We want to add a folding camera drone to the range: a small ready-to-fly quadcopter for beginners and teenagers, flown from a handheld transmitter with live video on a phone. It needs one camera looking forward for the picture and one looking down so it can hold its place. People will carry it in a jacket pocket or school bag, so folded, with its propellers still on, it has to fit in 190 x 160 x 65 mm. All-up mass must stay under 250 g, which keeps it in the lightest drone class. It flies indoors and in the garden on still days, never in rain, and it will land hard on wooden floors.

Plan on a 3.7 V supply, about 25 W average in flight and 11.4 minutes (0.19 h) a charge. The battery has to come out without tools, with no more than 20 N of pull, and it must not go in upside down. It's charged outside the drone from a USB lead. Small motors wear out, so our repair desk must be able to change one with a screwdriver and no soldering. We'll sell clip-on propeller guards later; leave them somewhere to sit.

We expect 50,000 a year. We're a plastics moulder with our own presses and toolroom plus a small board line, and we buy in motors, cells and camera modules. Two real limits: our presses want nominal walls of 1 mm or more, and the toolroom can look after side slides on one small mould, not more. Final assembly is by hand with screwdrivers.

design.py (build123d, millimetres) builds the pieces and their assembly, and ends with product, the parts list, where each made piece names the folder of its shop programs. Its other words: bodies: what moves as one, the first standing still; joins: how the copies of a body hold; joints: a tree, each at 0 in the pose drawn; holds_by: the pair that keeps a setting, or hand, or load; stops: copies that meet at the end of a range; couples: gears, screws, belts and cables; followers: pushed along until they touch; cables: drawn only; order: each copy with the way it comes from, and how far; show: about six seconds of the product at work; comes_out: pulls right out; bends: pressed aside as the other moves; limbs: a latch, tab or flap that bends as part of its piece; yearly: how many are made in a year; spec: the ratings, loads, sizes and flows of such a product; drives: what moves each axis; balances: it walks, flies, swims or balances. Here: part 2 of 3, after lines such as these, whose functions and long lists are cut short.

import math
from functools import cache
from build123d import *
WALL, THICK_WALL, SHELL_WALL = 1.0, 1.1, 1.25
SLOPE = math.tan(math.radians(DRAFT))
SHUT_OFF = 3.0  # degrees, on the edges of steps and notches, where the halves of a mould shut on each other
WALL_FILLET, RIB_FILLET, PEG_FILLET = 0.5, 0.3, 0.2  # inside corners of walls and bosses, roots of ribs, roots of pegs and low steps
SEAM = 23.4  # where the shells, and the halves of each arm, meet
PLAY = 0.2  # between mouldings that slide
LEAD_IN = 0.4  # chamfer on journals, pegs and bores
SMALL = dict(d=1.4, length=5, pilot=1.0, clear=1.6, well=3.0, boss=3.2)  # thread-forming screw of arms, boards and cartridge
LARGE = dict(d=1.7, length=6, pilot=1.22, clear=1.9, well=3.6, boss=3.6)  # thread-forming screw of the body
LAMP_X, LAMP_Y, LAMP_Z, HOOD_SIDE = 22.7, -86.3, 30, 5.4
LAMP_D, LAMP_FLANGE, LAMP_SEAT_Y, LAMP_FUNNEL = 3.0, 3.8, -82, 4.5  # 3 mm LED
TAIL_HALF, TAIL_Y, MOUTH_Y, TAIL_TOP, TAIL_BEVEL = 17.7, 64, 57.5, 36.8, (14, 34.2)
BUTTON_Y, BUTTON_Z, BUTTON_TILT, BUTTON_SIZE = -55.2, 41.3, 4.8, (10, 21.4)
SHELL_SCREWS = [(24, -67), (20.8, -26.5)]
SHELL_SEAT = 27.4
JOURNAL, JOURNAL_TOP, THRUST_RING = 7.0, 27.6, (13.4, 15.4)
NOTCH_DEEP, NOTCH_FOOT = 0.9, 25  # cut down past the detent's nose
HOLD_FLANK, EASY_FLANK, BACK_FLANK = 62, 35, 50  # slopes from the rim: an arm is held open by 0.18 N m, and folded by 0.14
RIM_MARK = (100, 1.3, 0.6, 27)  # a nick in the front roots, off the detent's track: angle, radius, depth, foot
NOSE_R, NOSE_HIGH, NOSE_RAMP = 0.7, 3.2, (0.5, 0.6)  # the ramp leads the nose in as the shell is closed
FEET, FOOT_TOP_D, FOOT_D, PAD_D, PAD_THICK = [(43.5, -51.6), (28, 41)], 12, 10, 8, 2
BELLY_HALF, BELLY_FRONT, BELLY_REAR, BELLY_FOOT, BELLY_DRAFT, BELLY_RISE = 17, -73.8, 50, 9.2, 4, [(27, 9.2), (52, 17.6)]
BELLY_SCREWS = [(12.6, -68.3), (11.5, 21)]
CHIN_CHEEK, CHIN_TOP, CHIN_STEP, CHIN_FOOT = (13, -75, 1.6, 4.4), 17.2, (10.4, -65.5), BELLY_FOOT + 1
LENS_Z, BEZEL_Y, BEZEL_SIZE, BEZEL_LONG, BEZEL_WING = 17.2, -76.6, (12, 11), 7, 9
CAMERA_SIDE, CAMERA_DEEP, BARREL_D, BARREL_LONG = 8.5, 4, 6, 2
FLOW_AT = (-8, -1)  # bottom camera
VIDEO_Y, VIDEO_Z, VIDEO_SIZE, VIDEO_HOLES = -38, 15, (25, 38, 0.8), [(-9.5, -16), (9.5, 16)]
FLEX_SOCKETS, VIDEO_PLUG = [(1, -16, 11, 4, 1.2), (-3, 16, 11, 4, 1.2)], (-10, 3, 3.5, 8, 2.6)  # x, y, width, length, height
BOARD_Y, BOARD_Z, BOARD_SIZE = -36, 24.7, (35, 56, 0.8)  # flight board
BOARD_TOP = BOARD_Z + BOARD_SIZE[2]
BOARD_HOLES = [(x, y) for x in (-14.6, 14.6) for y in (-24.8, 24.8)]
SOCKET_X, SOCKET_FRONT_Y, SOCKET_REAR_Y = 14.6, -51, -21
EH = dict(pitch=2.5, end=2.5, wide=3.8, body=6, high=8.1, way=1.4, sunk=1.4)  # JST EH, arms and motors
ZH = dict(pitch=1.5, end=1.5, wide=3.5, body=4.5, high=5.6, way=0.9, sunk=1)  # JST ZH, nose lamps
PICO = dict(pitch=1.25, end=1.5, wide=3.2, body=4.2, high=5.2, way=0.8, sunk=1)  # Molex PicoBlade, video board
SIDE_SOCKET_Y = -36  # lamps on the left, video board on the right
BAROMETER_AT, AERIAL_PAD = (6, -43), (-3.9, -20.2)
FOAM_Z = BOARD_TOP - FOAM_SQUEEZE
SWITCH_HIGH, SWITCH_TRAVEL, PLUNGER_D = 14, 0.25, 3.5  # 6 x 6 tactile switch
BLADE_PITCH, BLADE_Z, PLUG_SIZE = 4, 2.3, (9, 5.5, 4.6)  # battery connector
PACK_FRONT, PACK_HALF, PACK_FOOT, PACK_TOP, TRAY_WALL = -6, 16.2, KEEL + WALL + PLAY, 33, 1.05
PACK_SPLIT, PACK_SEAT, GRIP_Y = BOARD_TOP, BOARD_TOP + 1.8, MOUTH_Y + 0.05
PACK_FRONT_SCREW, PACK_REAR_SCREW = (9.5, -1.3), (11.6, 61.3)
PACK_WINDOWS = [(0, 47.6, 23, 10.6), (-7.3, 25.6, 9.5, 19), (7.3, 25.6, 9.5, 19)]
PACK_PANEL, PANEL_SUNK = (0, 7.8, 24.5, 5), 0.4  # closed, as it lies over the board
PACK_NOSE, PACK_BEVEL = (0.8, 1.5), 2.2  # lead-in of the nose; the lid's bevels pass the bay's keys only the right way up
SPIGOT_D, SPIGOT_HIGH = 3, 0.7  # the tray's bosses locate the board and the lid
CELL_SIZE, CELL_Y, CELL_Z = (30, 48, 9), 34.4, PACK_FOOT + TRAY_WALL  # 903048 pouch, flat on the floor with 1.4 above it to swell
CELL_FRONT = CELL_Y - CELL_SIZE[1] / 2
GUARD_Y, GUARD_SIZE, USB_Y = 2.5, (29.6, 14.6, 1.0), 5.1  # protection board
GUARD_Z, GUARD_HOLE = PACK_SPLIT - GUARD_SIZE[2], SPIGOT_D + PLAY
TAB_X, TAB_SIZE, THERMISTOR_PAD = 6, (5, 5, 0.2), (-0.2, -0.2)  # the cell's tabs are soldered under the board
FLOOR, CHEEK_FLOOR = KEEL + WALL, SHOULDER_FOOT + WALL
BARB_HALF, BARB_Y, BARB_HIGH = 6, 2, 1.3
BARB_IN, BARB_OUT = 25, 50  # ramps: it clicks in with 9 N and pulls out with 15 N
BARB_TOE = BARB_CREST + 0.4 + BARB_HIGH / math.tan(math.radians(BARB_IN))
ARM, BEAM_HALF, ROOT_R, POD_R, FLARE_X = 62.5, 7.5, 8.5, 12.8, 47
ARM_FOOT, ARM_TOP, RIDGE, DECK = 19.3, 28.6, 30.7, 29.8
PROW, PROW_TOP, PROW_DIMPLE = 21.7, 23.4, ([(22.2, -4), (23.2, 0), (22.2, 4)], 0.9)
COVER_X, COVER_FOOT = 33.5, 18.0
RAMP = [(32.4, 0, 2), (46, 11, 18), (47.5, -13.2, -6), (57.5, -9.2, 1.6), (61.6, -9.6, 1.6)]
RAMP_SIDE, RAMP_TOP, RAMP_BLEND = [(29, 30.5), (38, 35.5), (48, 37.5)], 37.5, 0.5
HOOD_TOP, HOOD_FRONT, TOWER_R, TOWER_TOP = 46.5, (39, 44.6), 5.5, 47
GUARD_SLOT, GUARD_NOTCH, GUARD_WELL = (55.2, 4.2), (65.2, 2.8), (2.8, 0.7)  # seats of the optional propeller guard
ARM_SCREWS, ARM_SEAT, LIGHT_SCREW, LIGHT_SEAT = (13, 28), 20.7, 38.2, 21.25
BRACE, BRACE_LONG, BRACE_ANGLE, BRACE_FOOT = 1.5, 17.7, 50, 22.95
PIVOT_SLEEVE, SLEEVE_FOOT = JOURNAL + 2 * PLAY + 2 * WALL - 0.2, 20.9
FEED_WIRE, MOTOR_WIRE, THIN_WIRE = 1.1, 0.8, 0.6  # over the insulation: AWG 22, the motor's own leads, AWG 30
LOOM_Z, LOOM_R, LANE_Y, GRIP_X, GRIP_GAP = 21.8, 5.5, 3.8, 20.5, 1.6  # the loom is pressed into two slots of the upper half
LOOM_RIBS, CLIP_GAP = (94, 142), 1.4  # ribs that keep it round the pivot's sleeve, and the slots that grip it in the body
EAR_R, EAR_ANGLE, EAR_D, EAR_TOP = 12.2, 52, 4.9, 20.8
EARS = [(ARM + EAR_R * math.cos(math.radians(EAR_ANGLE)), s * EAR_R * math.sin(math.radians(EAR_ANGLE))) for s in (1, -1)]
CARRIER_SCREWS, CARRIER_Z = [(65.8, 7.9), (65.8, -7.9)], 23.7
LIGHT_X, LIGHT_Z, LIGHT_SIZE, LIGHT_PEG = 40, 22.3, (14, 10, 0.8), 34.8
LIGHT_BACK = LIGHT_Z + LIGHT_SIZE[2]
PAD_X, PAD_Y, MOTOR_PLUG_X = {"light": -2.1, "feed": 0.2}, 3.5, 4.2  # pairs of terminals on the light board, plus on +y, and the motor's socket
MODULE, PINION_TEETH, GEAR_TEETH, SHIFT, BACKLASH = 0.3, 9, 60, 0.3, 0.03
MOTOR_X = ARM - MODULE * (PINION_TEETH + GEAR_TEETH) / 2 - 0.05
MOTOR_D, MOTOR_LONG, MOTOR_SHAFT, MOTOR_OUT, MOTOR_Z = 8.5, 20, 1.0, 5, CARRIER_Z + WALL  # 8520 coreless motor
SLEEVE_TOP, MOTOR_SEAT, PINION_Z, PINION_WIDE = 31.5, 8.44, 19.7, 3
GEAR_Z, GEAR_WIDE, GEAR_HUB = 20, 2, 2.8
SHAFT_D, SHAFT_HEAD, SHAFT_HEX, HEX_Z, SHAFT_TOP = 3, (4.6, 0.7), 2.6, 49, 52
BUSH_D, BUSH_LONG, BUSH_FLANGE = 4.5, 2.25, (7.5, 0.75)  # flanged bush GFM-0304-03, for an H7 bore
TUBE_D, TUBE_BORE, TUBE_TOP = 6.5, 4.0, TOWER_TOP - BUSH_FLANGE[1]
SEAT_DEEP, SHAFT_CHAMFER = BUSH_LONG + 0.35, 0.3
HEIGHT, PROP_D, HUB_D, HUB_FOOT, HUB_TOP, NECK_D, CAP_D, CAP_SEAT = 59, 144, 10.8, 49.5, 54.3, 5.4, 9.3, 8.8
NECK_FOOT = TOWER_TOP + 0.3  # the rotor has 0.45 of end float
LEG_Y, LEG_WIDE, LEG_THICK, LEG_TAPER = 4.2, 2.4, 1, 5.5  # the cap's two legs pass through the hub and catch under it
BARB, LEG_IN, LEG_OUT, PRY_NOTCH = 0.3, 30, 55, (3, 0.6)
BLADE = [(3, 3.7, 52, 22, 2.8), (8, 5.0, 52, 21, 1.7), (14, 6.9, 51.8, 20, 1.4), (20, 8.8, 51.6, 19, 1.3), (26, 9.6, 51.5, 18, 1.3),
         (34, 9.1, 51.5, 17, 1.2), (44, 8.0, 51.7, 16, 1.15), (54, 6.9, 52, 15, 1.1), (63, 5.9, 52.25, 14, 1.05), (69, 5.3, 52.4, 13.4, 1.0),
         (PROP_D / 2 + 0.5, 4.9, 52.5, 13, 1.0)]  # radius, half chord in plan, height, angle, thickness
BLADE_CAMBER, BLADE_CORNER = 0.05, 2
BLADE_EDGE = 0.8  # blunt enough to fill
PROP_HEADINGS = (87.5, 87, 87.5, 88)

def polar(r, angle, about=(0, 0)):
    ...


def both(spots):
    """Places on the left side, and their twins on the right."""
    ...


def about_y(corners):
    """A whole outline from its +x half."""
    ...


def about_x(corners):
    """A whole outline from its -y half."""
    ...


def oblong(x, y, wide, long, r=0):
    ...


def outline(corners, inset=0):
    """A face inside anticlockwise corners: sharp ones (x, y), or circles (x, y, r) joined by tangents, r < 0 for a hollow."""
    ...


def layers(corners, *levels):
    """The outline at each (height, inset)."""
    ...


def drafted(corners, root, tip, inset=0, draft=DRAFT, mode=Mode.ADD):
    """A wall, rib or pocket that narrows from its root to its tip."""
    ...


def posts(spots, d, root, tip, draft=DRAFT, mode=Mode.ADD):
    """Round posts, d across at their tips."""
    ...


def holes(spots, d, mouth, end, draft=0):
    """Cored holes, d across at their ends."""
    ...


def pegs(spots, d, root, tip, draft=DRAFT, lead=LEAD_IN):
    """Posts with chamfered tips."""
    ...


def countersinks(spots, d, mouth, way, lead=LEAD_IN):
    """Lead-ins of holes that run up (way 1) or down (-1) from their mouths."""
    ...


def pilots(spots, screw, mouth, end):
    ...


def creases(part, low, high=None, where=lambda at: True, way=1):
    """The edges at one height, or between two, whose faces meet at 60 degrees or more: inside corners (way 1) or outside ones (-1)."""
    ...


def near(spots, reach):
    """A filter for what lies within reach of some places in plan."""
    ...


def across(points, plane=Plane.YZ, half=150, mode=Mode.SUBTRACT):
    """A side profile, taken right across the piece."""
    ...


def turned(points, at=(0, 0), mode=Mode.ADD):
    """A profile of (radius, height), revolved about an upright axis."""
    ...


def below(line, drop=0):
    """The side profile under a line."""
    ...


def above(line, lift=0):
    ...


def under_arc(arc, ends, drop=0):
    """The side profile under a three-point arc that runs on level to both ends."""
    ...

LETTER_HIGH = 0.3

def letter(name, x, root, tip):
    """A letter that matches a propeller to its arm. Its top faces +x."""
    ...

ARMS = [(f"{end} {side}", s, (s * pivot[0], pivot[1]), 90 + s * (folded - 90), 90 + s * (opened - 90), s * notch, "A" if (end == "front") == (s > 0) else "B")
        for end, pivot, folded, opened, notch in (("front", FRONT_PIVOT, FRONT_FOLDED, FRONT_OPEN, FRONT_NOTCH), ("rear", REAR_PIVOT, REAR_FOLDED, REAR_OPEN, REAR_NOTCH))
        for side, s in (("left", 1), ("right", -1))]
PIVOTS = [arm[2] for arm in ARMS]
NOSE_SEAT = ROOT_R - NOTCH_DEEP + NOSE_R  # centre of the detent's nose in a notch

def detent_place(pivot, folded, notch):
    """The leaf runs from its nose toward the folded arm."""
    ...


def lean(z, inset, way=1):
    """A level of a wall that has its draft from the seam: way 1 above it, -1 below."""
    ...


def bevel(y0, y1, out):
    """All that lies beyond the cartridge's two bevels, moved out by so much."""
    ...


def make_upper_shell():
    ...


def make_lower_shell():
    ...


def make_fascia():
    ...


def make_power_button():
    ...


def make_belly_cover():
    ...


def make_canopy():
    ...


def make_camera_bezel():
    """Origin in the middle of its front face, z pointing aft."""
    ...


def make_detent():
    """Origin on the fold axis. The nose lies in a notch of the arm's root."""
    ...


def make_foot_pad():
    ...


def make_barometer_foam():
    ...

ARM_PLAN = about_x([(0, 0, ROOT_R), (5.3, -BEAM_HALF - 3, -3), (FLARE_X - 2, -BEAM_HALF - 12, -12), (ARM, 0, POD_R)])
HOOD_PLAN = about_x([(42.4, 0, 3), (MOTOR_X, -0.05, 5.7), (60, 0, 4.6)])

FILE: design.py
@cache
def arm_form(inset):
    """Outside of the arm's upper half; with an inset, the room inside it."""
    foot, drop = SEAM - inset, 1.04 * inset
    with BuildPart() as top:
        across(below([(-20, ARM_TOP), (50, ARM_TOP), (52, DECK + 1), (90, DECK + 1)], inset), Plane.XZ, 20, Mode.ADD)
        gable = lambda x, half, z: outline(about_x([(x + inset, -half), (53, -half)])).moved(Location((0, 0, z - drop)))
        loft([gable(PROW, 8.6, ARM_TOP - 0.4), gable(PROW_TOP, 0.6, RIDGE)], ruled=True)
    with BuildPart() as ramp:
        loft(layers(about_x(RAMP), lean(26, inset), lean(39, inset)), ruled=True)
        extrude(Plane.XZ * under_arc(RAMP_SIDE, (20, 70), 1.08 * inset), 20, both=True, mode=Mode.INTERSECT)
        if not inset:
            sides = [face for face in ramp.faces() if abs(face.normal_at().Z) < 0.1]
            fillet([face.edges().sort_by(Axis.Z)[-1] for face in sides], RAMP_BLEND)
    with BuildPart() as hood:
        loft(layers(HOOD_PLAN, (30, inset), (HOOD_TOP - 0.6 - 0.4 * inset, inset + 0.28), (HOOD_TOP - inset, 0.9 + 0.5 * inset)), ruled=True)
        across(above([HOOD_FRONT, (49, HOOD_TOP + 0.2)], -drop), Plane.XZ, 20)
    with BuildPart() as part:
        loft(layers(ARM_PLAN, lean(foot, inset), lean(DECK - 0.8 - 0.4 * inset, inset), (DECK - inset, 0.9 + 0.4 * inset)), ruled=True)
        add(top.part, mode=Mode.INTERSECT)
        add([ramp.part, hood.part])
        turned([(0, 27), (TOWER_R + 0.2 - inset, 27), (TOWER_R - 0.15 - inset, TOWER_TOP - 0.6 - 0.6 * inset), (TOWER_R - 0.75 - 0.6 * inset, TOWER_TOP - inset), (0, TOWER_TOP - inset)], (ARM, 0))
    return part.part


def notch_outline(angle, flanks):
    """A seat for the detent's nose; flanks: the slopes of its clockwise and its anticlockwise side."""
    seat = polar(NOSE_SEAT, angle)
    return [(*spot, NOSE_R) for spot in (seat, *(polar(2.5, angle + s * (90 - flank), seat) for s, flank in zip((-1, 1), flanks)))]


def root_notches(k):
    """Each corner's arm has its own two notches, so that it clicks only folded and open."""
    name, _, _, folded, opened, notch, _ = ARMS[k]
    way = 1 if notch > 0 else -1  # the way the nose travels round the root as the arm opens
    shut, wide = notch_outline(notch, (BACK_FLANK, EASY_FLANK)[::way]), notch_outline(notch + folded - opened, (HOLD_FLANK, BACK_FLANK)[::way])
    for corners in (shut, wide):
        drafted(corners, ARM_TOP + 1, NOTCH_FOOT, -0.04, 0.6, Mode.SUBTRACT)
    loft(layers(shut, (ARM_TOP - 0.5, 0.05), (ARM_TOP + 0.1, -LEAD_IN)), ruled=True, mode=Mode.SUBTRACT)
    if name.startswith("front"):
        angle, r, deep, foot = RIM_MARK
        holes([polar(ROOT_R - deep + r, -way * angle)], 2 * r, ARM_TOP + 1, foot)


def guard_seats():
    """The slots, notches and wells that take a propeller guard."""
    for s in (1, -1):
        drafted(oblong(GUARD_SLOT[0], s * 9.9, GUARD_SLOT[1], 6), RAMP_TOP + 2, DECK + 0.1, -PLAY, SHUT_OFF, Mode.SUBTRACT)
        drafted(oblong(GUARD_NOTCH[0], s * 12.6, GUARD_NOTCH[1], 4), DECK + 2, DECK - 2.2, draft=0, mode=Mode.SUBTRACT)
    holes(CARRIER_SCREWS, GUARD_WELL[0], DECK + 0.5, DECK - GUARD_WELL[1])


def prow_dimple():
    corners, deep = PROW_DIMPLE
    with BuildPart() as part:
        drafted(corners, ARM_TOP + 0.1, RIDGE + 1, draft=0)
        across(below([(PROW, ARM_TOP - 0.4), (PROW_TOP, RIDGE)], deep), Plane.XZ)
    return part.part


@cache
def arm_upper_body():
    """What the four upper halves have in common."""
    screws, ring, ceiling = [(x, 0) for x in ARM_SCREWS], ROOT_R - NOTCH_DEEP - WALL, ARM_TOP - THICK_WALL
    with BuildPart() as inner:
        for spot in screws:  # cross braces tie each boss to the walls and take the twist
            for angle in (BRACE_ANGLE, -BRACE_ANGLE):
                drafted([(*polar(r, angle, spot), BRACE / 2) for r in (-BRACE_LONG / 2, BRACE_LONG / 2)], BRACE_FOOT, RIDGE + 2, draft=-0.6)
        drafted(oblong(ARM_SCREWS[1] + 5.4, 0, 8, 20), BRACE_FOOT - 1, LOOM_Z + 3.4, draft=0, mode=Mode.SUBTRACT)  # the loom climbs here
        for s in (1, -1):  # they clear the lower half's walls
            drafted(oblong(GRIP_X, s * (BEAM_HALF - THICK_WALL - PLAY + 2), 40, 4), BRACE_FOOT - 1, SEAM + PLAY, draft=0, mode=Mode.SUBTRACT)
        posts([(0, 0)], PIVOT_SLEEVE, 30, SLEEVE_FOOT, 0.6)
        posts(CARRIER_SCREWS, SMALL["boss"], 31, MOTOR_Z)
        posts([(LIGHT_SCREW, 0)], SMALL["boss"], 36, LIGHT_BACK)
        drafted([(x, 0, 0.8) for x in (LIGHT_PEG, LIGHT_SCREW)], LIGHT_BACK, 36, draft=-0.6)
        pegs([(LIGHT_PEG, 0)], SMALL["clear"] - 0.1, LIGHT_BACK, LIGHT_Z - 0.5, 0, 0.3)  # locates the light board
        posts(screws, SMALL["boss"], 31, ARM_SEAT + WALL)
        posts(EARS, EAR_D - 2 * PLAY - 0.2, 31, SEAM)
        turned([(ring, SEAM), (ROOT_R - 0.75, SEAM), (ROOT_R - 0.65, ARM_TOP), (ring - 0.08, ARM_TOP)])  # backs the notches
        drafted(oblong(GRIP_X, 0, 1.05, 2 * LANE_Y + GRIP_GAP + 2.4), SLEEVE_FOOT, RIDGE + 2, draft=-0.6)
        for s in (1, -1):
            drafted(oblong(GRIP_X, s * LANE_Y, 3, GRIP_GAP), SLEEVE_FOOT - 1, LOOM_Z + FEED_WIRE / 2 + 0.05, draft=0, mode=Mode.SUBTRACT)
            drafted(oblong(MOTOR_X, s * MOTOR_D / 2, 1.2, 1.8), MOTOR_Z + MOTOR_LONG + 0.15, HOOD_TOP, draft=0)  # keep the motor down in its seat
    with BuildPart() as room:
        add(arm_form(THICK_WALL))
        fillet(creases(room, ceiling, where=lambda at: at.X < PROW, way=-1), WALL_FILLET)
        fillet(creases(room, DECK, RAMP_TOP, way=-1), WALL_FILLET)
        fillet(creases(room, RAMP_TOP, HOOD_TOP, lambda at: at.X < FLARE_X, -1), WALL_FILLET)
    with BuildPart() as part:
        add(arm_form(0))
        add(room.part, mode=Mode.SUBTRACT)
        add(inner.part & arm_form(WALL / 2).fuse(Solid.make_box(60, 12, 4, Plane((-8, -6, SLEEVE_FOOT - 1)))))
        fillet(creases(part, ceiling, where=near([(0, 0)], ROOT_R - WALL)), WALL_FILLET)
        fillet(creases(part, DECK - THICK_WALL, where=near(CARRIER_SCREWS, SMALL["boss"] / 2 + PLAY)), WALL_FILLET)
        for ear in EARS:
            turned([(0, EAR_TOP), (EAR_D / 2 - PLAY, EAR_TOP), (EAR_D / 2 - PLAY, SEAM), (0.6, SEAM + 2.2), (0, SEAM + 2.2)], ear)
        guard_seats()
        add(prow_dimple(), mode=Mode.SUBTRACT)
        holes([(0, 0)], JOURNAL + PLAY - 0.1, SLEEVE_FOOT - 1, ARM_TOP + 1, 0.6)
        countersinks([(0, 0)], JOURNAL + PLAY - 0.1, ARM_TOP, -1)
        holes([(ARM, 0)], BUSH_FLANGE[0] + PLAY, TOWER_TOP + 1, TOWER_TOP - 2)  # steadies the upper bush
        drafted([(48, 0, 2), (MOTOR_X, 0, 3)], HOOD_TOP + 1, HOOD_TOP - 2.6, draft=0, mode=Mode.SUBTRACT)  # window over the motor's leads
        pilots(CARRIER_SCREWS, SMALL, MOTOR_Z - 1, DECK + 1)
        pilots(screws, SMALL, ARM_SEAT, ARM_TOP - 1.2)
        pilots([(LIGHT_SCREW, 0)], SMALL, LIGHT_Z, LIGHT_Z + 7)
        pilots(EARS, SMALL, EAR_TOP - 1, EAR_TOP + 4.2)
    return part.part


def winding(k):
    """The loom passes round the pivot the way its arm opens: 1 is anticlockwise."""
    return 1 if ARMS[k][4] > ARMS[k][3] else -1


@cache
def arm_upper(k):
    with BuildPart() as part:
        add(arm_upper_body())
        for angle in LOOM_RIBS:
            drafted([(*polar(LOOM_R + 1.25, winding(k) * angle + turn), 0.52) for turn in (-6, 6)], SLEEVE_FOOT, ARM_TOP - WALL, draft=-0.7)
        root_notches(k)
        add(letter(ARMS[k][6], ARM + 8.7, DECK - 0.3, DECK + LETTER_HIGH))  # the hand of its propeller
    return part.part


def make_arm_upper():
    return arm_upper(0)


def make_arm_upper_right():
    return arm_upper(1)


def make_arm_upper_rear():
    return arm_upper(2)


def make_arm_upper_rear_right():
    return arm_upper(3)


def underside(inset, foot, edge):
    loft(layers(ARM_PLAN, lean(SEAM + inset, inset, -1), lean(foot + edge + 0.4 * inset, inset, -1), (foot + inset, edge + 0.1 + 0.5 * inset)), ruled=True)


@cache
def arm_lower_form(inset):
    with BuildPart() as part:
        underside(inset, ARM_FOOT, 0.6)
    return part.part


def beyond(x, way):
    """The side profile on one side of a cut across the arm, with draft."""
    return [(x, SEAM + 3), (x - way * 0.2, 15), (x + way * 100, 15), (x + way * 100, SEAM + 3)]


def screw_wells(spots, foot, seat, top):
    """Bosses that sink a small screw's head into the underside."""
    posts(spots, SMALL["well"] + 2 * WALL, foot + WALL / 2, top, 0)
    holes(spots, SMALL["well"], foot - 1, seat)
    holes(spots, SMALL["clear"], seat - 0.5, top + 1)


WIRE_SILL, GATE_HALF = ARM_FOOT + THICK_WALL + 0.1, 28
WIRE_GATE = [polar(r, 180 + s * GATE_HALF) for r, s in ((6, 1), (6, -1), (10, -1), (11, 0), (10, 1))]  # the leads leave the root here


@cache
def make_arm_lower():
    with BuildPart() as part:
        add(arm_lower_form(0))
        add(arm_lower_form(THICK_WALL), mode=Mode.SUBTRACT)
        across(beyond(COVER_X, 1), Plane.XZ)
        drafted(WIRE_GATE, SEAM + 1, WIRE_SILL, mode=Mode.SUBTRACT)
        posts([(0, 0)], PIVOT_SLEEVE, ARM_FOOT + WALL / 2, SLEEVE_FOOT)
        holes([(0, 0)], JOURNAL + PLAY, ARM_FOOT - 1, SEAM + 1, 0.6)
        countersinks([(0, 0)], JOURNAL + PLAY + 0.1, ARM_FOOT, 1)
        screw_wells([(x, 0) for x in ARM_SCREWS], ARM_FOOT, ARM_SEAT, ARM_SEAT + WALL)
        for s in (1, -1):  # lips that locate the upper half
            drafted(oblong(ARM_SCREWS[1], s * (BEAM_HALF - THICK_WALL - 0.43), 6, 1.5), ARM_FOOT + WALL / 2 + 0.2, SEAM)
            drafted(oblong(ARM_SCREWS[1], s * (BEAM_HALF - THICK_WALL - 0.6), 5.6, 1), SEAM, SEAM + 1.2)
    return part.part


@cache
def gear_cover_form(inset):
    with BuildPart() as part:
        underside(inset, COVER_FOOT, 1.2)
        across(below([(-20, ARM_FOOT), (44, ARM_FOOT), (49, COVER_FOOT - 0.2)], -1.02 * inset), Plane.XZ)
    return part.part


@cache
def make_gear_cover():
    with BuildPart() as part:
        add(gear_cover_form(0))
        add(gear_cover_form(1.05), mode=Mode.SUBTRACT)
        across(beyond(COVER_X, -1), Plane.XZ)
        screw_wells([(LIGHT_SCREW, 0)], ARM_FOOT, LIGHT_SEAT, LIGHT_Z)
        posts(EARS, EAR_D, COVER_FOOT, EAR_TOP, 0)
        holes(EARS, EAR_D, SEAM + 1, EAR_TOP)
        holes(EARS, SMALL["well"] - 0.2, COVER_FOOT - 1, COVER_FOOT + 1.3)
        holes(EARS, SMALL["clear"], COVER_FOOT, SEAM)
        with BuildSketch(Plane((ARM, 0, COVER_FOOT - 1))):
            Circle(SHAFT_HEAD[0] / 2 + 0.4)
            with PolarLocations(6.4, 6):
                SlotOverall(4.6, 2.4, rotation=90)
            with Locations(*((MOTOR_X - ARM, s * 3.6) for s in (1, -1))):  # air for the motor
                SlotOverall(4.6, 2.4)
        extrude(amount=2.5, mode=Mode.SUBTRACT)  # vents
    return part.part


@cache
def make_motor_carrier():
    """Glass-filled nylon bears the motor's heat. Its three seats are cored to size, so the mould holds the gear centres."""
    sleeve, seat = MOTOR_D / 2 + WALL + 0.1, MOTOR_SEAT / 2
    with BuildPart() as part:
        drafted([(MOTOR_X, 0, sleeve + 0.2), (*CARRIER_SCREWS[1], 2), (*CARRIER_SCREWS[0], 2)], CARRIER_Z, MOTOR_Z, draft=0)
        posts([(MOTOR_X, 0)], 2 * sleeve, MOTOR_Z, SLEEVE_TOP)
        posts([(ARM, 0)], TUBE_D, MOTOR_Z, TUBE_TOP, 0.6)
        drafted(oblong((MOTOR_X + ARM) / 2 + 1, 0, 3.6, 1.3), MOTOR_Z, SLEEVE_TOP - 1)
        ledge = [(0, CARRIER_Z - 1), (3.1, CARRIER_Z - 1), (3.1, MOTOR_Z), (seat, MOTOR_Z)]
        turned([*ledge, (seat, SLEEVE_TOP - 0.6), (seat + 0.3, SLEEVE_TOP), (0, SLEEVE_TOP)], (MOTOR_X, 0), Mode.SUBTRACT)
        mouth = [(0, 0), (BUSH_D / 2 + 0.2, 0), (BUSH_D / 2, 0.3), (BUSH_D / 2, SEAT_DEEP), (TUBE_BORE / 2, SEAT_DEEP)]
        waist = (TUBE_BORE / 2 - 0.12, (CARRIER_Z + TUBE_TOP) / 2)
        turned([*((r, CARRIER_Z + z) for r, z in mouth), waist, *((r, TUBE_TOP - z) for r, z in reversed(mouth))], (ARM, 0), Mode.SUBTRACT)
        holes(CARRIER_SCREWS, SMALL["clear"], CARRIER_Z - 1, MOTOR_Z + 1)
    return part.part


def make_bush():
    bore, flange, r = SHAFT_D / 2 + 0.02, BUSH_FLANGE[0] / 2, BUSH_D / 2 + 0.03  # sold oversize for its press fit
    with BuildPart() as part:
        turned([(bore + 0.2, -BUSH_FLANGE[1]), (flange, -BUSH_FLANGE[1]), (flange, 0), (r, 0), (r, BUSH_LONG - 0.3), (r - 0.2, BUSH_LONG), (bore, BUSH_LONG), (bore, 0.2 - BUSH_FLANGE[1])])
    return part.part


def toothed(teeth, shift, addendum):
    """Involute teeth at 20 degrees, the first on the x axis."""
    pitch, pressure = MODULE * teeth / 2, math.radians(20)
    base, root, tip = pitch * math.cos(pressure), pitch + MODULE * (shift - 1.25), pitch + MODULE * (shift + addendum)
    involute = lambda a: math.tan(a) - a
    thick = MODULE * (math.pi / 2 + 2 * shift * math.tan(pressure)) - BACKLASH
    half = lambda r: math.degrees(thick / 2 / pitch + involute(pressure) - involute(math.acos(min(base / r, 1))))
    start, edges = max(base, root), []
    radii = (start, (start + tip) / 2, tip)
    for k in range(teeth):
        a = 360 * k / teeth
        for s in (-1, 1):
            edges.append(Edge.make_three_point_arc(*(polar(r, a + s * half(r)) for r in radii)))
            if start > root:
                edges.append(Edge.make_line(polar(root, a + s * half(root)), polar(start, a + s * half(start))))
        edges.append(Edge.make_line(polar(tip, a - half(tip)), polar(tip, a + half(tip))))
        edges.append(Edge.make_line(polar(root, a + half(root)), polar(root, a + 360 / teeth - half(root))))
    return Face(Wire(edges))


def make_pinion():
    with BuildPart() as part:
        extrude(toothed(PINION_TEETH, SHIFT, 0.95), PINION_WIDE, dir=(0, 0, 1))
        holes([(0, 0)], MOTOR_SHAFT - 0.01, -1, PINION_WIDE + 1)
    return part.part


def make_gear():
    rim, hub = MODULE * GEAR_TEETH / 2 - 1.5, SHAFT_D / 2 + 1.3
    with BuildPart() as part:
        extrude(toothed(GEAR_TEETH, -SHIFT, 1.05), GEAR_WIDE, dir=(0, 0, 1))
        holes([(0, 0)], 2 * rim, GEAR_WIDE + 1, 1.1)
        with BuildSketch():
            with PolarLocations((rim + hub) / 2, 6):
                Circle(1.8)
        extrude(amount=GEAR_WIDE, mode=Mode.SUBTRACT)  # leaves six spokes
        posts([(0, 0)], 2 * hub, 0, GEAR_HUB, 0)
        r = SHAFT_D / 2 - 0.02
        turned([(0, 0), (r + 0.3, 0), (r, 0.3), (r, GEAR_HUB), (0, GEAR_HUB)], mode=Mode.SUBTRACT)
    return part.part


PROP_SCREW, PROP_PITCH, TAP_DEPTH = (1.6, 4), 0.35, 4  # ISO 7045


def make_rotor_shaft():
    # The gear is pressed down to the head, which carries the lift, over a rolled knurl that is drawn plain
    head, r, core, end = SHAFT_HEAD[0] / 2, SHAFT_D / 2, (PROP_SCREW[0] - PROP_PITCH) / 2, SHAFT_TOP - TAP_DEPTH
    with BuildPart() as part:
        turned([(0, GEAR_Z - SHAFT_HEAD[1]), (head - 0.2, GEAR_Z - SHAFT_HEAD[1]), (head, GEAR_Z - SHAFT_HEAD[1] + 0.2), (head, GEAR_Z), (r, GEAR_Z), (r, HEX_Z), (0, HEX_Z)])
        with BuildSketch(Plane.XY.offset(HEX_Z)):
            RegularPolygon(SHAFT_HEX / 2 - 0.01, 6, major_radius=False)
        extrude(amount=SHAFT_TOP - HEX_Z)  # drives the propeller
        turned([(r, SHAFT_TOP - SHAFT_CHAMFER), (r, SHAFT_TOP), (r - SHAFT_CHAMFER, SHAFT_TOP)], mode=Mode.SUBTRACT)
        turned([(0, end - 1.4), (core, end - 1), (core, end), (PROP_SCREW[0] / 2, end), (PROP_SCREW[0] / 2, SHAFT_TOP), (0, SHAFT_TOP)], mode=Mode.SUBTRACT)
    return part.part


def blade_line(row, hand, lift):
    """Trailing edge, middle and leading edge of the camber line; hand 1 turns anticlockwise seen from above."""
    r, half, z, angle, thick = row
    rise = half * math.tan(math.radians(angle))
    return [(r, -hand * half, z - rise + lift * BLADE_EDGE / 2), (r, 0, z + 2 * half * BLADE_CAMBER + lift * thick / 2), (r, hand * half, z + rise + lift * BLADE_EDGE / 2)]


@cache
def propeller(hand):
    with BuildPart() as blade:
        sections = []
        for row in BLADE:
            top, under = blade_line(row, hand, 1), blade_line(row, hand, -1)
            sections.append(Face(Wire([Edge.make_three_point_arc(*under), Edge.make_line(under[2], top[2]), Edge.make_three_point_arc(*top[::-1]), Edge.make_line(top[0], under[0])])))
        loft(sections)
        drafted(about_x([(-5, -15, 1), (PROP_D / 2 - 20, -13, 1), (PROP_D / 2 - BLADE_CORNER, -2.9, BLADE_CORNER)]), 45, 58, draft=0, mode=Mode.INTERSECT)  # rounds the tip
        add(letter("A" if hand < 0 else "B", 14, 51, 55) & blade.part.moved(Location((0, 0, LETTER_HIGH))))  # on both blades, for balance
    r, seat = HUB_D / 2, SHAFT_TOP + WALL
    with BuildPart() as part:
        turned([(0, NECK_FOOT), (NECK_D / 2, NECK_FOOT), (NECK_D / 2 + 0.05, HUB_FOOT), (r - 0.6, HUB_FOOT), (r - 0.07, HUB_FOOT + 0.6), (r, BLADE[0][2]), (r - 0.07, HUB_TOP - 0.4), (r - 0.4, HUB_TOP), (0, HUB_TOP)])
        add([blade.part, blade.part.rotate(Axis.Z, 180)])
        # seat of the cap, with a flat and a window for each leg and a notch for a nail
        wall, floor, sill = CAP_SEAT / 2, HUB_FOOT + WALL, HUB_TOP - PRY_NOTCH[1]
        turned([(0, seat), (2.45, seat), (2.5, floor), (wall - 0.02, floor), (wall + 0.04, HUB_TOP - 0.3), (wall + 0.15, HUB_TOP), (wall + 0.15, HUB_TOP + 1), (0, HUB_TOP + 1)], mode=Mode.SUBTRACT)
        for s in (1, -1):
            drafted(oblong(0, s * (LEG_Y + 0.4), PRY_NOTCH[0] + 0.4, 0.8), floor, sill, draft=0.6)
            drafted(oblong(0, s * wall, PRY_NOTCH[0], 4), sill, HUB_TOP + 1, draft=0, mode=Mode.SUBTRACT)
            drafted(oblong(0, s * (LEG_Y - 0.7), LEG_WIDE - 0.3, 1.4), HUB_FOOT - 0.5, floor, draft=0, mode=Mode.SUBTRACT)
        bore = SHAFT_D / 2 + 0.05
        turned([(0, NECK_FOOT), (bore + 0.25, NECK_FOOT), (bore, NECK_FOOT + 0.3), (bore, HEX_Z + 0.1), (SHAFT_HEX / 2, HEX_Z + 0.5), (0, HEX_Z + 0.5)], mode=Mode.SUBTRACT)
        with BuildSketch(Plane.XY.offset(HEX_Z)):
            RegularPolygon(SHAFT_HEX / 2 + 0.03, 6, major_radius=False)
        extrude(amount=SHAFT_TOP - HEX_Z, mode=Mode.SUBTRACT)
        holes([(0, 0)], PROP_SCREW[0] + 0.2, SHAFT_TOP - 1, HUB_TOP)
    return part.part


def make_propeller_a():
    return propeller(-1)


def make_propeller_b():
    return propeller(1)


def make_cap():
    high, r, out = HEIGHT - HUB_TOP, CAP_D / 2, CAP_SEAT / 2 - 0.02
    face, inside, catch = LEG_Y - 0.04, LEG_Y - 0.04 - LEG_THICK, HUB_FOOT - HUB_TOP
    crest = catch - BARB / math.tan(math.radians(LEG_OUT))
    end = crest - 0.15 - BARB / math.tan(math.radians(LEG_IN))
    leg = [(inside, 0), (inside, crest), (inside + 0.15, end), (face, end), (face + BARB, crest - 0.15), (face + BARB, crest), (face, catch), (face, -0.3), (face + 0.15, 0)]
    tab = [(out - 1.1, 0), (out - 1.05, -1.5), (out - 0.2, -1.5), (out, -1), (out, 0)]
    with BuildPart() as legs:
        for s in (1, -1):
            across([(s * y, z) for y, z in leg], half=LEG_WIDE, mode=Mode.ADD)
        drafted(oblong(0, 0, LEG_WIDE, 2 * CAP_D), 0, end - 0.1, draft=LEG_TAPER, mode=Mode.INTERSECT)
    with BuildPart() as part:
        with BuildSketch(Plane.XZ):
            with BuildLine():
                ThreePointArc((0.5, high), (0.68 * r, 0.68 * high), (r, 0))
                Polyline((r, 0), (inside - 0.05, 0), (inside - 0.07, 0.8))
                ThreePointArc((inside - 0.07, 0.8), (0.45 * r, 0.57 * high), (0.5, high - 1.1))
                Polyline((0.5, high - 1.1), (0, high - 1.1), (0, high), (0.5, high))
            make_face()
        revolve(axis=Axis.Z)
        add(legs.part)
        for angle in (-15, 165):  # two tabs centre it
            revolve((Plane.XZ * outline(tab)).rotate(Axis.Z, angle), Axis.Z, 30)
    return part.part


# ================================================================ battery cartridge
PACK_PLAN = about_y([(PACK_HALF - PACK_NOSE[0], PACK_FRONT), (PACK_HALF, PACK_FRONT + PACK_NOSE[1]), (PACK_HALF, GRIP_Y + 0.2), (TAIL_HALF, GRIP_Y + 0.2), (TAIL_HALF, TAIL_Y)])
PACK_SCREWS = both([PACK_FRONT_SCREW, PACK_REAR_SCREW])


def pack_half(end, inset, mode=Mode.ADD):
    way = math.copysign(1, end - PACK_SPLIT)
    drafted(PACK_PLAN, PACK_SPLIT - way * inset, end - way * inset, inset * (1 - SLOPE), mode=mode)


BULKHEAD = oblong(0, CELL_FRONT - 0.55, 2 * PACK_HALF - WALL - 0.2, WALL)  # stops the cell, and shuts the board off from the windows
LATCH_POCKET_TOP = FLOOR + BARB_HIGH + 0.1


def latch_pocket(grow, mode):
    """The blind pocket that the bay's barb drops into."""
    front = lambda z: (BARB_Y - 0.05 + (z - FLOOR) / math.tan(math.radians(BARB_OUT)), z)
    foot = PACK_FOOT - 0.5 if mode == Mode.SUBTRACT else PACK_FOOT
    side = outline([front(PACK_FOOT - 2), (BARB_TOE + 1, PACK_FOOT - 2), (BARB_TOE + 0.5, LATCH_POCKET_TOP), front(LATCH_POCKET_TOP)], -grow)
    extrude(Plane.YZ * (side & outline(above([(-10, foot), (20, foot)]))), BARB_HALF + 0.5 + grow, both=True, mode=mode)


@cache
def make_battery_tray():
    floor = PACK_FOOT + WALL / 2
    with BuildPart() as part:
        pack_half(PACK_FOOT, 0)
        pack_half(PACK_FOOT, TRAY_WALL, Mode.SUBTRACT)
        posts(both([PACK_FRONT_SCREW]), SPIGOT_D + 1.2, floor, GUARD_Z)
        posts(both([PACK_REAR_SCREW]), SPIGOT_D + 1.2, floor, PACK_SPLIT)
        pegs(PACK_SCREWS, SPIGOT_D, GUARD_Z, PACK_SPLIT + SPIGOT_HIGH, 0, 0.3)
        drafted(BULKHEAD, floor, GUARD_Z, draft=0)
        for s in (1, -1):
            drafted(oblong(s * TAB_X, CELL_FRONT, TAB_SIZE[0] + 1, 3), GUARD_Z - TAB_SIZE[2] - 0.3, PACK_SPLIT, draft=0, mode=Mode.SUBTRACT)
        latch_pocket(THICK_WALL, Mode.ADD)
        fillet(creases(part, CELL_Z, PACK_SPLIT, lambda at: at.Z < GUARD_Z - WALL), WALL_FILLET)
        latch_pocket(0, Mode.SUBTRACT)
        pilots(PACK_SCREWS, SMALL, PACK_SEAT, PACK_FOOT + WALL)
    return part.part


def pack_ports(mode=Mode.SUBTRACT):
    """Notches for the power socket in front and the Micro-USB charging socket at the side."""
    drafted(oblong(0, PACK_FRONT, PLUG_SIZE[0] + 2 * PLAY, 3.8), PACK_SPLIT + PLUG_SIZE[2] + PLAY, PACK_SPLIT - 1, draft=-SHUT_OFF, mode=mode)
    drafted(oblong(PACK_HALF, USB_Y, 3.8, 8.15), PACK_SPLIT + 3.3, PACK_SPLIT - 1, draft=-SHUT_OFF, mode=mode)


@cache
def lid_form(inset):
    """Outside of the lid; with an inset, the room inside it."""
    drop, long = PACK_NOSE
    with BuildPart() as bevels:
        bevel(PACK_FRONT - 1, GRIP_Y + 0.3 + inset, -inset)
    with BuildPart() as part:
        pack_half(PACK_TOP, inset)
        add(bevels.part, mode=Mode.SUBTRACT)
        across(above([(PACK_FRONT - long, PACK_TOP - 2 * drop), (PACK_FRONT + 2 * long, PACK_TOP + drop)], -1.13 * inset))
    return part.part

@cache
def make_battery_lid():
    x, y, wide, long = PACK_PANEL
    with BuildPart() as bulkhead:
        drafted(BULKHEAD, PACK_SPLIT + THIN_WIRE + PLAY, PACK_TOP, draft=-0.6)
        add(lid_form(WALL / 2), mode=Mode.INTERSECT)
    with BuildPart() as pad:  # under the panel
        drafted(oblong(x, y, wide + 2 * WALL, long + 2 * WALL, 3), PACK_TOP - WALL - PANEL_SUNK, PACK_TOP, draft=0)
        add(lid_form(WALL / 2), mode=Mode.INTERSECT)
    with BuildPart() as part:
        add(lid_form(0))
        add(lid_form(WALL), mode=Mode.SUBTRACT)
        fillet(creases(part, PACK_SPLIT, PACK_TOP, lambda at: not 0 < at.Y < PACK_REAR_SCREW[1] - WALL), WALL_FILLET)
        add(bulkhead.part)
        fillet(creases(part, PACK_SPLIT + WALL, PACK_TOP, lambda at: abs(at.Y - CELL_FRONT) < 2 * WALL), RIB_FILLET)
        add(pad.part)
        fillet(creases(part, PACK_TOP - WALL, where=lambda at: abs(at.Y - y) < long), PEG_FILLET)
        pack_ports()
        posts(PACK_SCREWS, GUARD_HOLE + 1.9, PACK_TOP - WALL / 2, PACK_SPLIT, 0.6)
        fillet(creases(part, PACK_SPLIT, PACK_TOP, near(both([PACK_FRONT_SCREW]), SPIGOT_D - PLAY)), RIB_FILLET)
        fillet(creases(part, PACK_SPLIT, PACK_TOP - WALL, near(both([PACK_REAR_SCREW]), SPIGOT_D - PLAY)), PEG_FILLET)
        holes(PACK_SCREWS, SMALL["well"] - 0.1, PACK_TOP + 1, PACK_SEAT, 0.6)
        holes(PACK_SCREWS, SMALL["clear"], PACK_SPLIT - 1, PACK_TOP)
        holes(PACK_SCREWS, GUARD_HOLE, PACK_SPLIT - 1, PACK_SPLIT + SPIGOT_HIGH + 0.1)
        extrude([outline(oblong(*window, 2)).moved(Location((0, 0, PACK_TOP - 1.5))) for window in PACK_WINDOWS], 2, mode=Mode.SUBTRACT)
        drafted(oblong(*PACK_PANEL, 2), PACK_TOP - PANEL_SUNK, PACK_TOP + 1, draft=0, mode=Mode.SUBTRACT)
        fillet(creases(part, PACK_TOP - PANEL_SUNK, where=lambda at: abs(at.Y - y) < long), RIB_FILLET)
    return part.part


# ================================================================ circuit boards
def board(size, screw_holes, d=SMALL["clear"]):
    with BuildPart() as part:
        with BuildSketch():
            Rectangle(*size[:2])
            with Locations(*screw_holes):
                Circle(d / 2, mode=Mode.SUBTRACT)
        extrude(amount=size[2])
    return part.part


GUARD_HOLES, LIGHT_HOLES = [(x, y - GUARD_Y) for x, y in both([PACK_FRONT_SCREW])], [(x - LIGHT_X, 0) for x in (LIGHT_SCREW, LIGHT_PEG)]


def make_flight_board():
    return board(BOARD_SIZE, BOARD_HOLES)


def make_protection_board():
    return board(GUARD_SIZE, GUARD_HOLES, GUARD_HOLE)


def make_light_board():
    return board(LIGHT_SIZE, LIGHT_HOLES)


# ================================================================ bought parts
def pan_screw(d, length, head, high, point):
    with BuildPart() as part:
        turned([(0, -length), (d / 2 - 0.35 * point, -length), (d / 2, point - length), (d / 2, 0), (head / 2, 0), (head / 2, 0.55 * high), (0.34 * head, high), (0, high)])
        with BuildSketch(Plane.XY.offset(0.45 * high)):
            Rectangle(0.55 * head, 0.2 * d)
            Rectangle(0.2 * d, 0.55 * head)
        extrude(amount=high, mode=Mode.SUBTRACT)
    return part.part


def make_small_screw():
    return pan_screw(SMALL["d"], SMALL["length"], 2.7, 1.16, 1.1)


def make_large_screw():
    return pan_screw(LARGE["d"], LARGE["length"], 3.2, 1.4, 1.4)


def make_propeller_screw():
    return pan_screw(*PROP_SCREW, 3.2, 1.3, 0.3)


def make_motor_can():
    """Front face on z = 0, shaft pointing down."""
    r = MOTOR_D / 2
    with BuildPart() as part:
        turned([(0.53, -0.5), (1.5, -0.5), (1.5, 0), (r - 0.4, 0), (r, 0.4), (r, MOTOR_LONG), (r - 0.5, MOTOR_LONG), (r - 0.5, MOTOR_LONG - 0.4), (0, MOTOR_LONG - 0.4), (0, MOTOR_LONG - 2), (0.53, MOTOR_LONG - 2)])
    return part.part


def make_motor_shaft():
    with BuildPart() as part:
        posts([(0, 0)], MOTOR_SHAFT, -MOTOR_OUT, MOTOR_LONG - 2.1, 0)
        chamfer(part.edges().group_by(Axis.Z)[0], 0.1)
    return part.part


def make_lamp():
    with BuildPart() as part:
        posts([(0, 0)], LAMP_D, 1, 5.2, 0)
        fillet(part.edges().group_by(Axis.Z)[-1], LAMP_D / 2 - 0.1)
        posts([(0, 0)], LAMP_FLANGE, 0, 1, 0)
        with Locations((-1.27, 0, -2), (1.27, 0, -2)):
            Box(0.5, 0.5, 4)
    return part.part


def make_camera():
    """Lens front on z = 0, looking down."""
    with BuildPart() as part:
        turned([(0, 0.2), (1.2, 0.5), (2, 0), (BARREL_D / 2, 0), (BARREL_D / 2, BARREL_LONG), (0, BARREL_LONG)])
        drafted(oblong(0, 0, CAMERA_SIDE, CAMERA_SIDE, 0.5), BARREL_LONG, BARREL_LONG + CAMERA_DEEP, draft=0)
    return part.part


def make_video_board():
    with BuildPart() as part:
        add(board(VIDEO_SIZE, VIDEO_HOLES))
        for x, y, wide, long, high in ((0, -1, 15, 17, 2), *FLEX_SOCKETS, VIDEO_PLUG):  # the first is the shield can
            drafted(oblong(x, y, wide, long), VIDEO_SIZE[2], VIDEO_SIZE[2] + high, draft=0)
    return part.part


def make_cell():
    with BuildPart() as part:
        Box(*CELL_SIZE, align=(Align.CENTER, Align.CENTER, Align.MIN))
        fillet(part.edges().filter_by(Axis.Y), 1.5)
        fillet(part.edges().filter_by(Axis.X).filter_by_position(Axis.Z, 0, CELL_SIZE[2]), 0.8)
        with Locations(*((s * TAB_X, -CELL_SIZE[1] / 2, GUARD_Z - CELL_Z) for s in (1, -1))):  # plus on +x
            Box(*TAB_SIZE, align=(Align.CENTER, Align.MAX, Align.MAX))
    return part.part


def wire_connector(series, ways):
    """A top-entry socket with its plug, its ways along y."""
    pitch, wide, high = series["pitch"], series["wide"], series["high"]
    long = pitch * (ways - 1) + 2 * series["end"]
    with BuildPart() as part:
        drafted(oblong(0, 0, wide, long), 0, series["body"], draft=0)
        drafted(oblong(0, 0, wide - 0.4, long - 0.5), series["body"], high, draft=0)
        holes([(0, pitch * (k - (ways - 1) / 2)) for k in range(ways)], series["way"], high, high - series["sunk"] - 0.1)
    return part.part


def make_lead_connector():
    return wire_connector(EH, 4)


def make_motor_connector():
    return wire_connector(EH, 2)


def make_lamp_connector():
    return wire_connector(ZH, 4)


def make_video_connector():
    return wire_connector(PICO, 4)


PLUG_Y, JACK_Y = PACK_FRONT - 1 - PLUG_SIZE[1] / 2 - 1, PACK_FRONT + 0.4 + PLUG_SIZE[1] / 2


def make_battery_plug():
    with BuildPart() as part:
        drafted(oblong(0, 0, *PLUG_SIZE[:2]), 0, PLUG_SIZE[2], draft=0)
        with Locations(*((s * BLADE_PITCH / 2, PLUG_SIZE[1] / 2 + 3, BLADE_Z) for s in (1, -1))):
            Box(0.6, 6, 2.6)
    return part.part


def make_battery_socket():
    with BuildPart() as part:
        drafted(oblong(0, 0, *PLUG_SIZE[:2]), 0, PLUG_SIZE[2], draft=0)
        with Locations(*((s * BLADE_PITCH / 2, -1, BLADE_Z) for s in (1, -1))):
            Box(0.66, PLUG_SIZE[1], 3.2, mode=Mode.SUBTRACT)
    return part.part


def make_switch_body():
    with BuildPart() as part:
        drafted(oblong(0, 0, 6, 6), 0, 3.5, draft=0)
        with Locations(*((x, y, 0.15) for x in (-3.7, 3.7) for y in (-2.25, 2.25))):
            Box(1.6, 0.7, 0.3)
        holes([(0, 0)], PLUNGER_D + 0.1, 3.5, 2 - SWITCH_TRAVEL)
    return part.part


def make_switch_plunger():
    with BuildPart() as part:
        pegs([(0, 0)], PLUNGER_D, 2, SWITCH_HIGH, 0, 0.2)
    return part.part


# ================================================================ places
FLIP = Rotation(180, 0, 0)
ARM_AT = [Location((*pivot, 0), folded) for _, _, pivot, folded, _, _, _ in ARMS]
ROTOR_AT = [at * Location((ARM, 0, 0), heading - arm[3]) for at, heading, arm in zip(ARM_AT, PROP_HEADINGS, ARMS)]
ARM_SCREW_SPOTS = [*((*spot, CARRIER_Z) for spot in CARRIER_SCREWS), *((x, 0, ARM_SEAT) for x in ARM_SCREWS), (LIGHT_SCREW, 0, LIGHT_SEAT), *((*ear, COVER_FOOT + 1.3) for ear in EARS)]
SOCKETS = [(s * SOCKET_X, SOCKET_FRONT_Y if name.startswith("front") else SOCKET_REAR_Y) for name, s, *_ in ARMS]
LAMP_SOCKET, VIDEO_SOCKET = both([(SOCKET_X, SIDE_SOCKET_Y)])

if __name__ == "__main__":
    arm_lower, gear_cover, carrier, light_board = make_arm_lower(), make_gear_cover(), make_motor_carrier(), make_light_board()
    can, motor_shaft, pinion, gear, shaft, bush, cap = make_motor_can(), make_motor_shaft(), make_pinion(), make_gear(), make_rotor_shaft(), make_bush(), make_cap()
    small_screw, large_screw, propeller_screw = make_small_screw(), make_large_screw(), make_propeller_screw()
    detent, pad, lamp, camera, connector, motor_connector = make_detent(), make_foot_pad(), make_lamp(), make_camera(), make_lead_connector(), make_motor_connector()
    assembly = Compound(children=[
        Location((0, 0, 0)) * make_lower_shell(),  # Lower shell-1
        Location((0, 0, 0)) * make_upper_shell(),  # Upper shell-1
        Location((0, 0, 0)) * make_fascia(),  # Nose fascia-1
        Location((0, 0, 0)) * make_belly_cover(),  # Belly cover-1
        Location((0, 0, 0)) * make_canopy(),  # Canopy-1
        Location((0, 0, 0)) * make_power_button(),  # Power button-1
        Location((0, BEZEL_Y, LENS_Z), (-90, 0, 0)) * make_camera_bezel(),  # Camera bezel-1
        Location((0, BEZEL_Y, LENS_Z), (-90, 0, 0)) * camera,  # Front camera-1
        Location((*FLOW_AT, BELLY_FOOT)) * camera,  # Bottom camera-1
        Location((0, VIDEO_Y, VIDEO_Z)) * make_video_board(),  # Video board-1
        *[Location((x, LAMP_SEAT_Y + 1, LAMP_Z), (90, 0, 90)) * lamp for x in (LAMP_X, -LAMP_X)],  # Nose lamp
        *[Location((*spot, 0)) * pad for spot in both(FEET)],  # Foot pad
        Location((0, BOARD_Y, BOARD_Z)) * make_flight_board(),  # Flight board-1
        Location((0, BUTTON_Y, BOARD_TOP)) * make_switch_body(),  # Switch body-1
        Location((0, BUTTON_Y, BOARD_TOP)) * make_switch_plunger(),  # Switch plunger-1
        Location((*BAROMETER_AT, FOAM_Z)) * make_barometer_foam(),  # Barometer foam-1
        Location((0, PLUG_Y, BOARD_TOP)) * make_battery_plug(),  # Battery plug-1
        *[Location((*spot, BOARD_TOP)) * connector for spot in SOCKETS],  # Lead connector
        Location((*LAMP_SOCKET, BOARD_TOP)) * make_lamp_connector(),  # Lamp connector-1
        Location((*VIDEO_SOCKET, BOARD_TOP)) * make_video_connector(),  # Video connector-1
        Location((0, 0, 0)) * make_battery_tray(),  # Battery tray-1
        Location((0, 0, 0)) * make_battery_lid(),  # Battery lid-1
        Location((0, CELL_Y, CELL_Z)) * make_cell(),  # Cell-1
        Location((0, GUARD_Y, GUARD_Z)) * make_protection_board(),  # Protection board-1
        Location((0, JACK_Y, PACK_SPLIT)) * make_battery_socket(),  # Battery socket-1
        *[detent_place(pivot, folded, notch) * detent for _, _, pivot, folded, _, notch, _ in ARMS],  # Detent
        ARM_AT[0] * make_arm_upper(),  # Arm upper-1
        ARM_AT[1] * make_arm_upper_right(),  # Arm upper right-1
        ARM_AT[2] * make_arm_upper_rear(),  # Arm upper rear-1
        ARM_AT[3] * make_arm_upper_rear_right(),  # Arm upper rear right-1
        *[at * arm_lower for at in ARM_AT],  # Arm lower
        *[at * gear_cover for at in ARM_AT],  # Gear cover
        *[at * carrier for at in ARM_AT],  # Motor carrier
        *[at * Pos(LIGHT_X, 0, LIGHT_BACK) * FLIP * light_board for at in ARM_AT],  # Light board
        *[at * Pos(LIGHT_X + MOTOR_PLUG_X, 0, LIGHT_BACK) * motor_connector for at in ARM_AT],  # Motor connector
        *[at * Pos(MOTOR_X, 0, MOTOR_Z) * can for at in ARM_AT],  # Motor can
        *[at * Pos(MOTOR_X, 0, MOTOR_Z) * motor_shaft for at in ARM_AT],  # Motor shaft
        *[at * Pos(MOTOR_X, 0, PINION_Z) * pinion for at in ARM_AT],  # Pinion
        *[at * Location((ARM, 0, GEAR_Z), 180 / GEAR_TEETH) * gear for at in ARM_AT],  # Gear
        *[at * seat * bush for at in ARM_AT for seat in (Pos(ARM, 0, CARRIER_Z), Pos(ARM, 0, TUBE_TOP) * FLIP)],  # Bush
        *[at * shaft for at in ROTOR_AT],  # Rotor shaft
        *[at * make_propeller_a() for at, arm in zip(ROTOR_AT, ARMS) if arm[6] == "A"],  # Propeller A
        *[at * make_propeller_b() for at, arm in zip(ROTOR_AT, ARMS) if arm[6] == "B"],  # Propeller B
        *[at * Pos(0, 0, SHAFT_TOP + WALL) * propeller_screw for at in ROTOR_AT],  # Propeller screw
        *[at * Pos(0, 0, HUB_TOP) * cap for at in ROTOR_AT],  # Cap
        *[at * Pos(*spot) * FLIP * small_screw for at in ARM_AT for spot in ARM_SCREW_SPOTS],  # Small screw
        *[Location((x, BOARD_Y + y, BOARD_TOP)) * small_screw for x, y in BOARD_HOLES],  # Small screw
        *[Location((x, VIDEO_Y + y, VIDEO_Z + VIDEO_SIZE[2])) * small_screw for x, y in VIDEO_HOLES],  # Small screw
        *[Location((*spot, PACK_SEAT)) * small_screw for spot in PACK_SCREWS],  # Small screw
        *[Location((*spot, JOURNAL_TOP + WALL)) * large_screw for spot in PIVOTS],  # Large screw
        *[Location((*spot, SHELL_SEAT)) * FLIP * large_screw for spot in both(SHELL_SCREWS)],  # Large screw
        *[Location((*spot, z)) * FLIP * large_screw for left, z in zip(BELLY_SCREWS, (CHIN_FOOT, BELLY_FOOT)) for spot in both([left])],  # Large screw
    ])


# ================================================================ product
def copies(name, first, count):
    return [f"{name}-{k}" for k in range(first, first + count)]


def moulded(folder, material="ABS", finish="#2b2b2d plastic", **more):
    return {"folder": folder, "material": material, "finish": finish, **more}


def on_arm(k, x, y, z):
    return [round(v, 2) for v in (ARM_AT[k] * Pos(x, y, z)).position]


def put(names, way=None, travel=None):
    return {"put": [names] if isinstance(names, str) else names, **({"from": way, "travel": travel} if way else {})}


UP, DOWN, AFT = [0, 0, 1], [0, 0, -1], [0, 1, 0]
MOTOR = "coreless motor 8.5 x 20, shaft 1, 3.7 V, 53000 rpm, 3 A, with leads and 9-tooth pinion fitted"
SWITCH = "SMD push switch 6 x 6, 14 high, sprung, 1.6 N"
RATIO = GEAR_TEETH / PINION_TEETH
PROPELLERS = ["Propeller A-1", "Propeller B-1", "Propeller B-2", "Propeller A-2"]
UPPERS = ["Arm upper-1", "Arm upper right-1", "Arm upper rear-1", "Arm upper rear right-1"]
PER_ARM = len(ARM_SCREW_SPOTS)
BOARD_SCREWS, VIDEO_SCREWS, CARTRIDGE_SCREWS = copies("Small screw", 4 * PER_ARM + 1, 4), copies("Small screw", 4 * PER_ARM + 5, 2), copies("Small screw", 4 * PER_ARM + 7, 4)
BOARD_PLUGS = ["Battery plug-1", *copies("Lead connector", 1, 4), "Lamp connector-1", "Video connector-1"]
SWING = {f"{name} fold": round(opened - folded, 1) for name, _, _, folded, opened, _, _ in ARMS}
SPIN = {f"{arm[0]} rotor": -1 if arm[6] == "A" else 1 for arm in ARMS}
FRONT_OPENED = {name: angle for name, angle in SWING.items() if name.startswith("front")}
NUDGE, BLADES_ASIDE = {"rear right rotor": 3}, {"front left rotor": 55, "front right rotor": -48}  # free blades are turned out of the way

bodies = {"frame": ["Lower shell-1"], "button": ["Power button-1"], "plunger": ["Switch plunger-1"],
          "cartridge": ["Battery tray-1", "Battery lid-1", "Cell-1", "Protection board-1", "Battery socket-1", *CARTRIDGE_SCREWS]}
joints, stops, couples, drives, joins, arm_steps = [], [], [], [], [], []
for k, (name, side, pivot, *_) in enumerate(ARMS):
    n, fold, screws = k + 1, f"{name} fold", copies("Small screw", k * PER_ARM + 1, PER_ARM)
    bushes = copies("Bush", 2 * k + 1, 2)
    bodies[f"{name} arm"] = [UPPERS[k], *(f"{piece}-{n}" for piece in ("Arm lower", "Gear cover", "Motor carrier", "Light board", "Motor connector", "Motor can")), *bushes, *screws]
    bodies[f"{name} propeller"] = [PROPELLERS[k], *(f"{piece}-{n}" for piece in ("Rotor shaft", "Gear", "Propeller screw", "Cap"))]
    bodies[f"{name} armature"] = [f"Motor shaft-{n}", f"Pinion-{n}"]
    joints += [{"name": fold, "type": "hinge", "on": "frame", "moves": f"{name} arm", "at": [*pivot, SEAM], "axis": UP, "range": sorted((0, SWING[fold])),
                "holds_by": [f"Detent-{n}", UPPERS[k]], "after": NUDGE if fold in FRONT_OPENED else {**FRONT_OPENED, **BLADES_ASIDE}},
               {"name": f"{name} rotor", "type": "hinge", "on": f"{name} arm", "moves": f"{name} propeller", "at": on_arm(k, ARM, 0, HUB_FOOT), "axis": UP, "after": SWING},
               {"name": f"{name} motor", "type": "hinge", "on": f"{name} arm", "moves": f"{name} armature", "at": on_arm(k, MOTOR_X, 0, MOTOR_Z), "axis": UP}]
    stops += [{"joint": fold, "at": angle, "between": [UPPERS[k], "Upper shell-1"]} for angle in (0, SWING[fold])]
    couples.append({"follows": f"{name} motor", "drive": f"{name} rotor", "ratio": -RATIO, "between": [f"Pinion-{n}", f"Gear-{n}"]})
    drives.append({"joint": f"{name} rotor", "by": [f"Motor can-{n}", f"Motor shaft-{n}"], "rated": 0.006, "peak": 0.011, "speed": 39600})
    joins += [*([part, f"Motor carrier-{n}", "press"] for part in (*bushes, f"Motor can-{n}")), [f"Gear-{n}", f"Rotor shaft-{n}", "press"],
              [f"Detent-{n}", "Upper shell-1", "press"], [f"Cap-{n}", PROPELLERS[k], "snap"], [f"Motor connector-{n}", f"Light board-{n}", "solder"],
              [f"Propeller screw-{n}", f"Rotor shaft-{n}", "glue"]]  # a thread-locking patch, which a screwdriver undoes
    arm_steps += [
        {"group": f"{name} drive", "steps": [put(f"Motor carrier-{n}"), put(bushes[0], DOWN, 6), put(bushes[1], UP, 6), put([f"Motor can-{n}", f"Motor shaft-{n}", f"Pinion-{n}"], UP, 30)]},
        {"group": f"{name} spindle", "steps": [put(f"Rotor shaft-{n}"), put(f"Gear-{n}", UP, 36)]},
        {"group": f"{name} light", "steps": [put(f"Light board-{n}"), put(f"Motor connector-{n}", UP, 6)]},
        {"group": f"{name} arm", "steps": [put(UPPERS[k]), put(f"@{name} drive", DOWN, 30), put(screws[:2], DOWN, 12), put(f"@{name} spindle", DOWN, 36),
                                           put(f"@{name} light", DOWN, 14), put(f"Arm lower-{n}", DOWN, 8), put(screws[2:4], DOWN, 10), put(f"Gear cover-{n}", DOWN, 8), put(screws[4:], DOWN, 10)]}]

# ---------------------------------------------------------------- wiring
FLEX_THICK, BEND = 0.2, 4  # BEND: radius, where there is room
ARCH_Z = BOARD_TOP + EH["high"] + BEND


def lead(d, colour, *runs):
    """A wire along (body, corners) runs, bent round each corner."""
    corners = [(body, Vector(corner)) for body, run in runs for corner in run]
    legs = [b - a for (_, a), (_, b) in zip(corners, corners[1:])]
    ways = [leg.normalized() for leg in legs]
    cuts = [0, *(max(BEND * math.tan(math.radians(a.get_angle(b)) / 2), 1) for a, b in zip(ways, ways[1:])), 0]
    fits = [min(1, (leg.length - 0.06) / (a + b)) for leg, a, b in zip(legs, cuts, cuts[1:])]
    through = [(*corners[0], ways[0])]
    for k, (body, at) in enumerate(corners[1:-1]):
        cut = cuts[k + 1] * min(fits[k], fits[k + 1])
        through += [(body, at - ways[k] * cut, ways[k]), (body, at + ways[k + 1] * cut, ways[k + 1])]
    through.append((*corners[-1], ways[-1]))
    through = [spot for k, spot in enumerate(through) if k in (0, len(through) - 1) or min((spot[1] - through[j][1]).length for j in (k - 1, -1)) > 0.4]
    return {"d": d, "finish": f"{colour} rubber", "through": [[body, [round(v, 2) for v in at], [round(v, 3) for v in way]] for body, at, way in through]}


def crimp(socket, series, way):
    """Where a wire ends in its plug. The first way of the rear arms' sockets lies aft, that of the others forward."""
    x, y = socket
    return x, y + series["pitch"] * (way - 1.5) * (-1 if y == SOCKET_REAR_Y else 1), BOARD_TOP + series["high"] - series["sunk"]
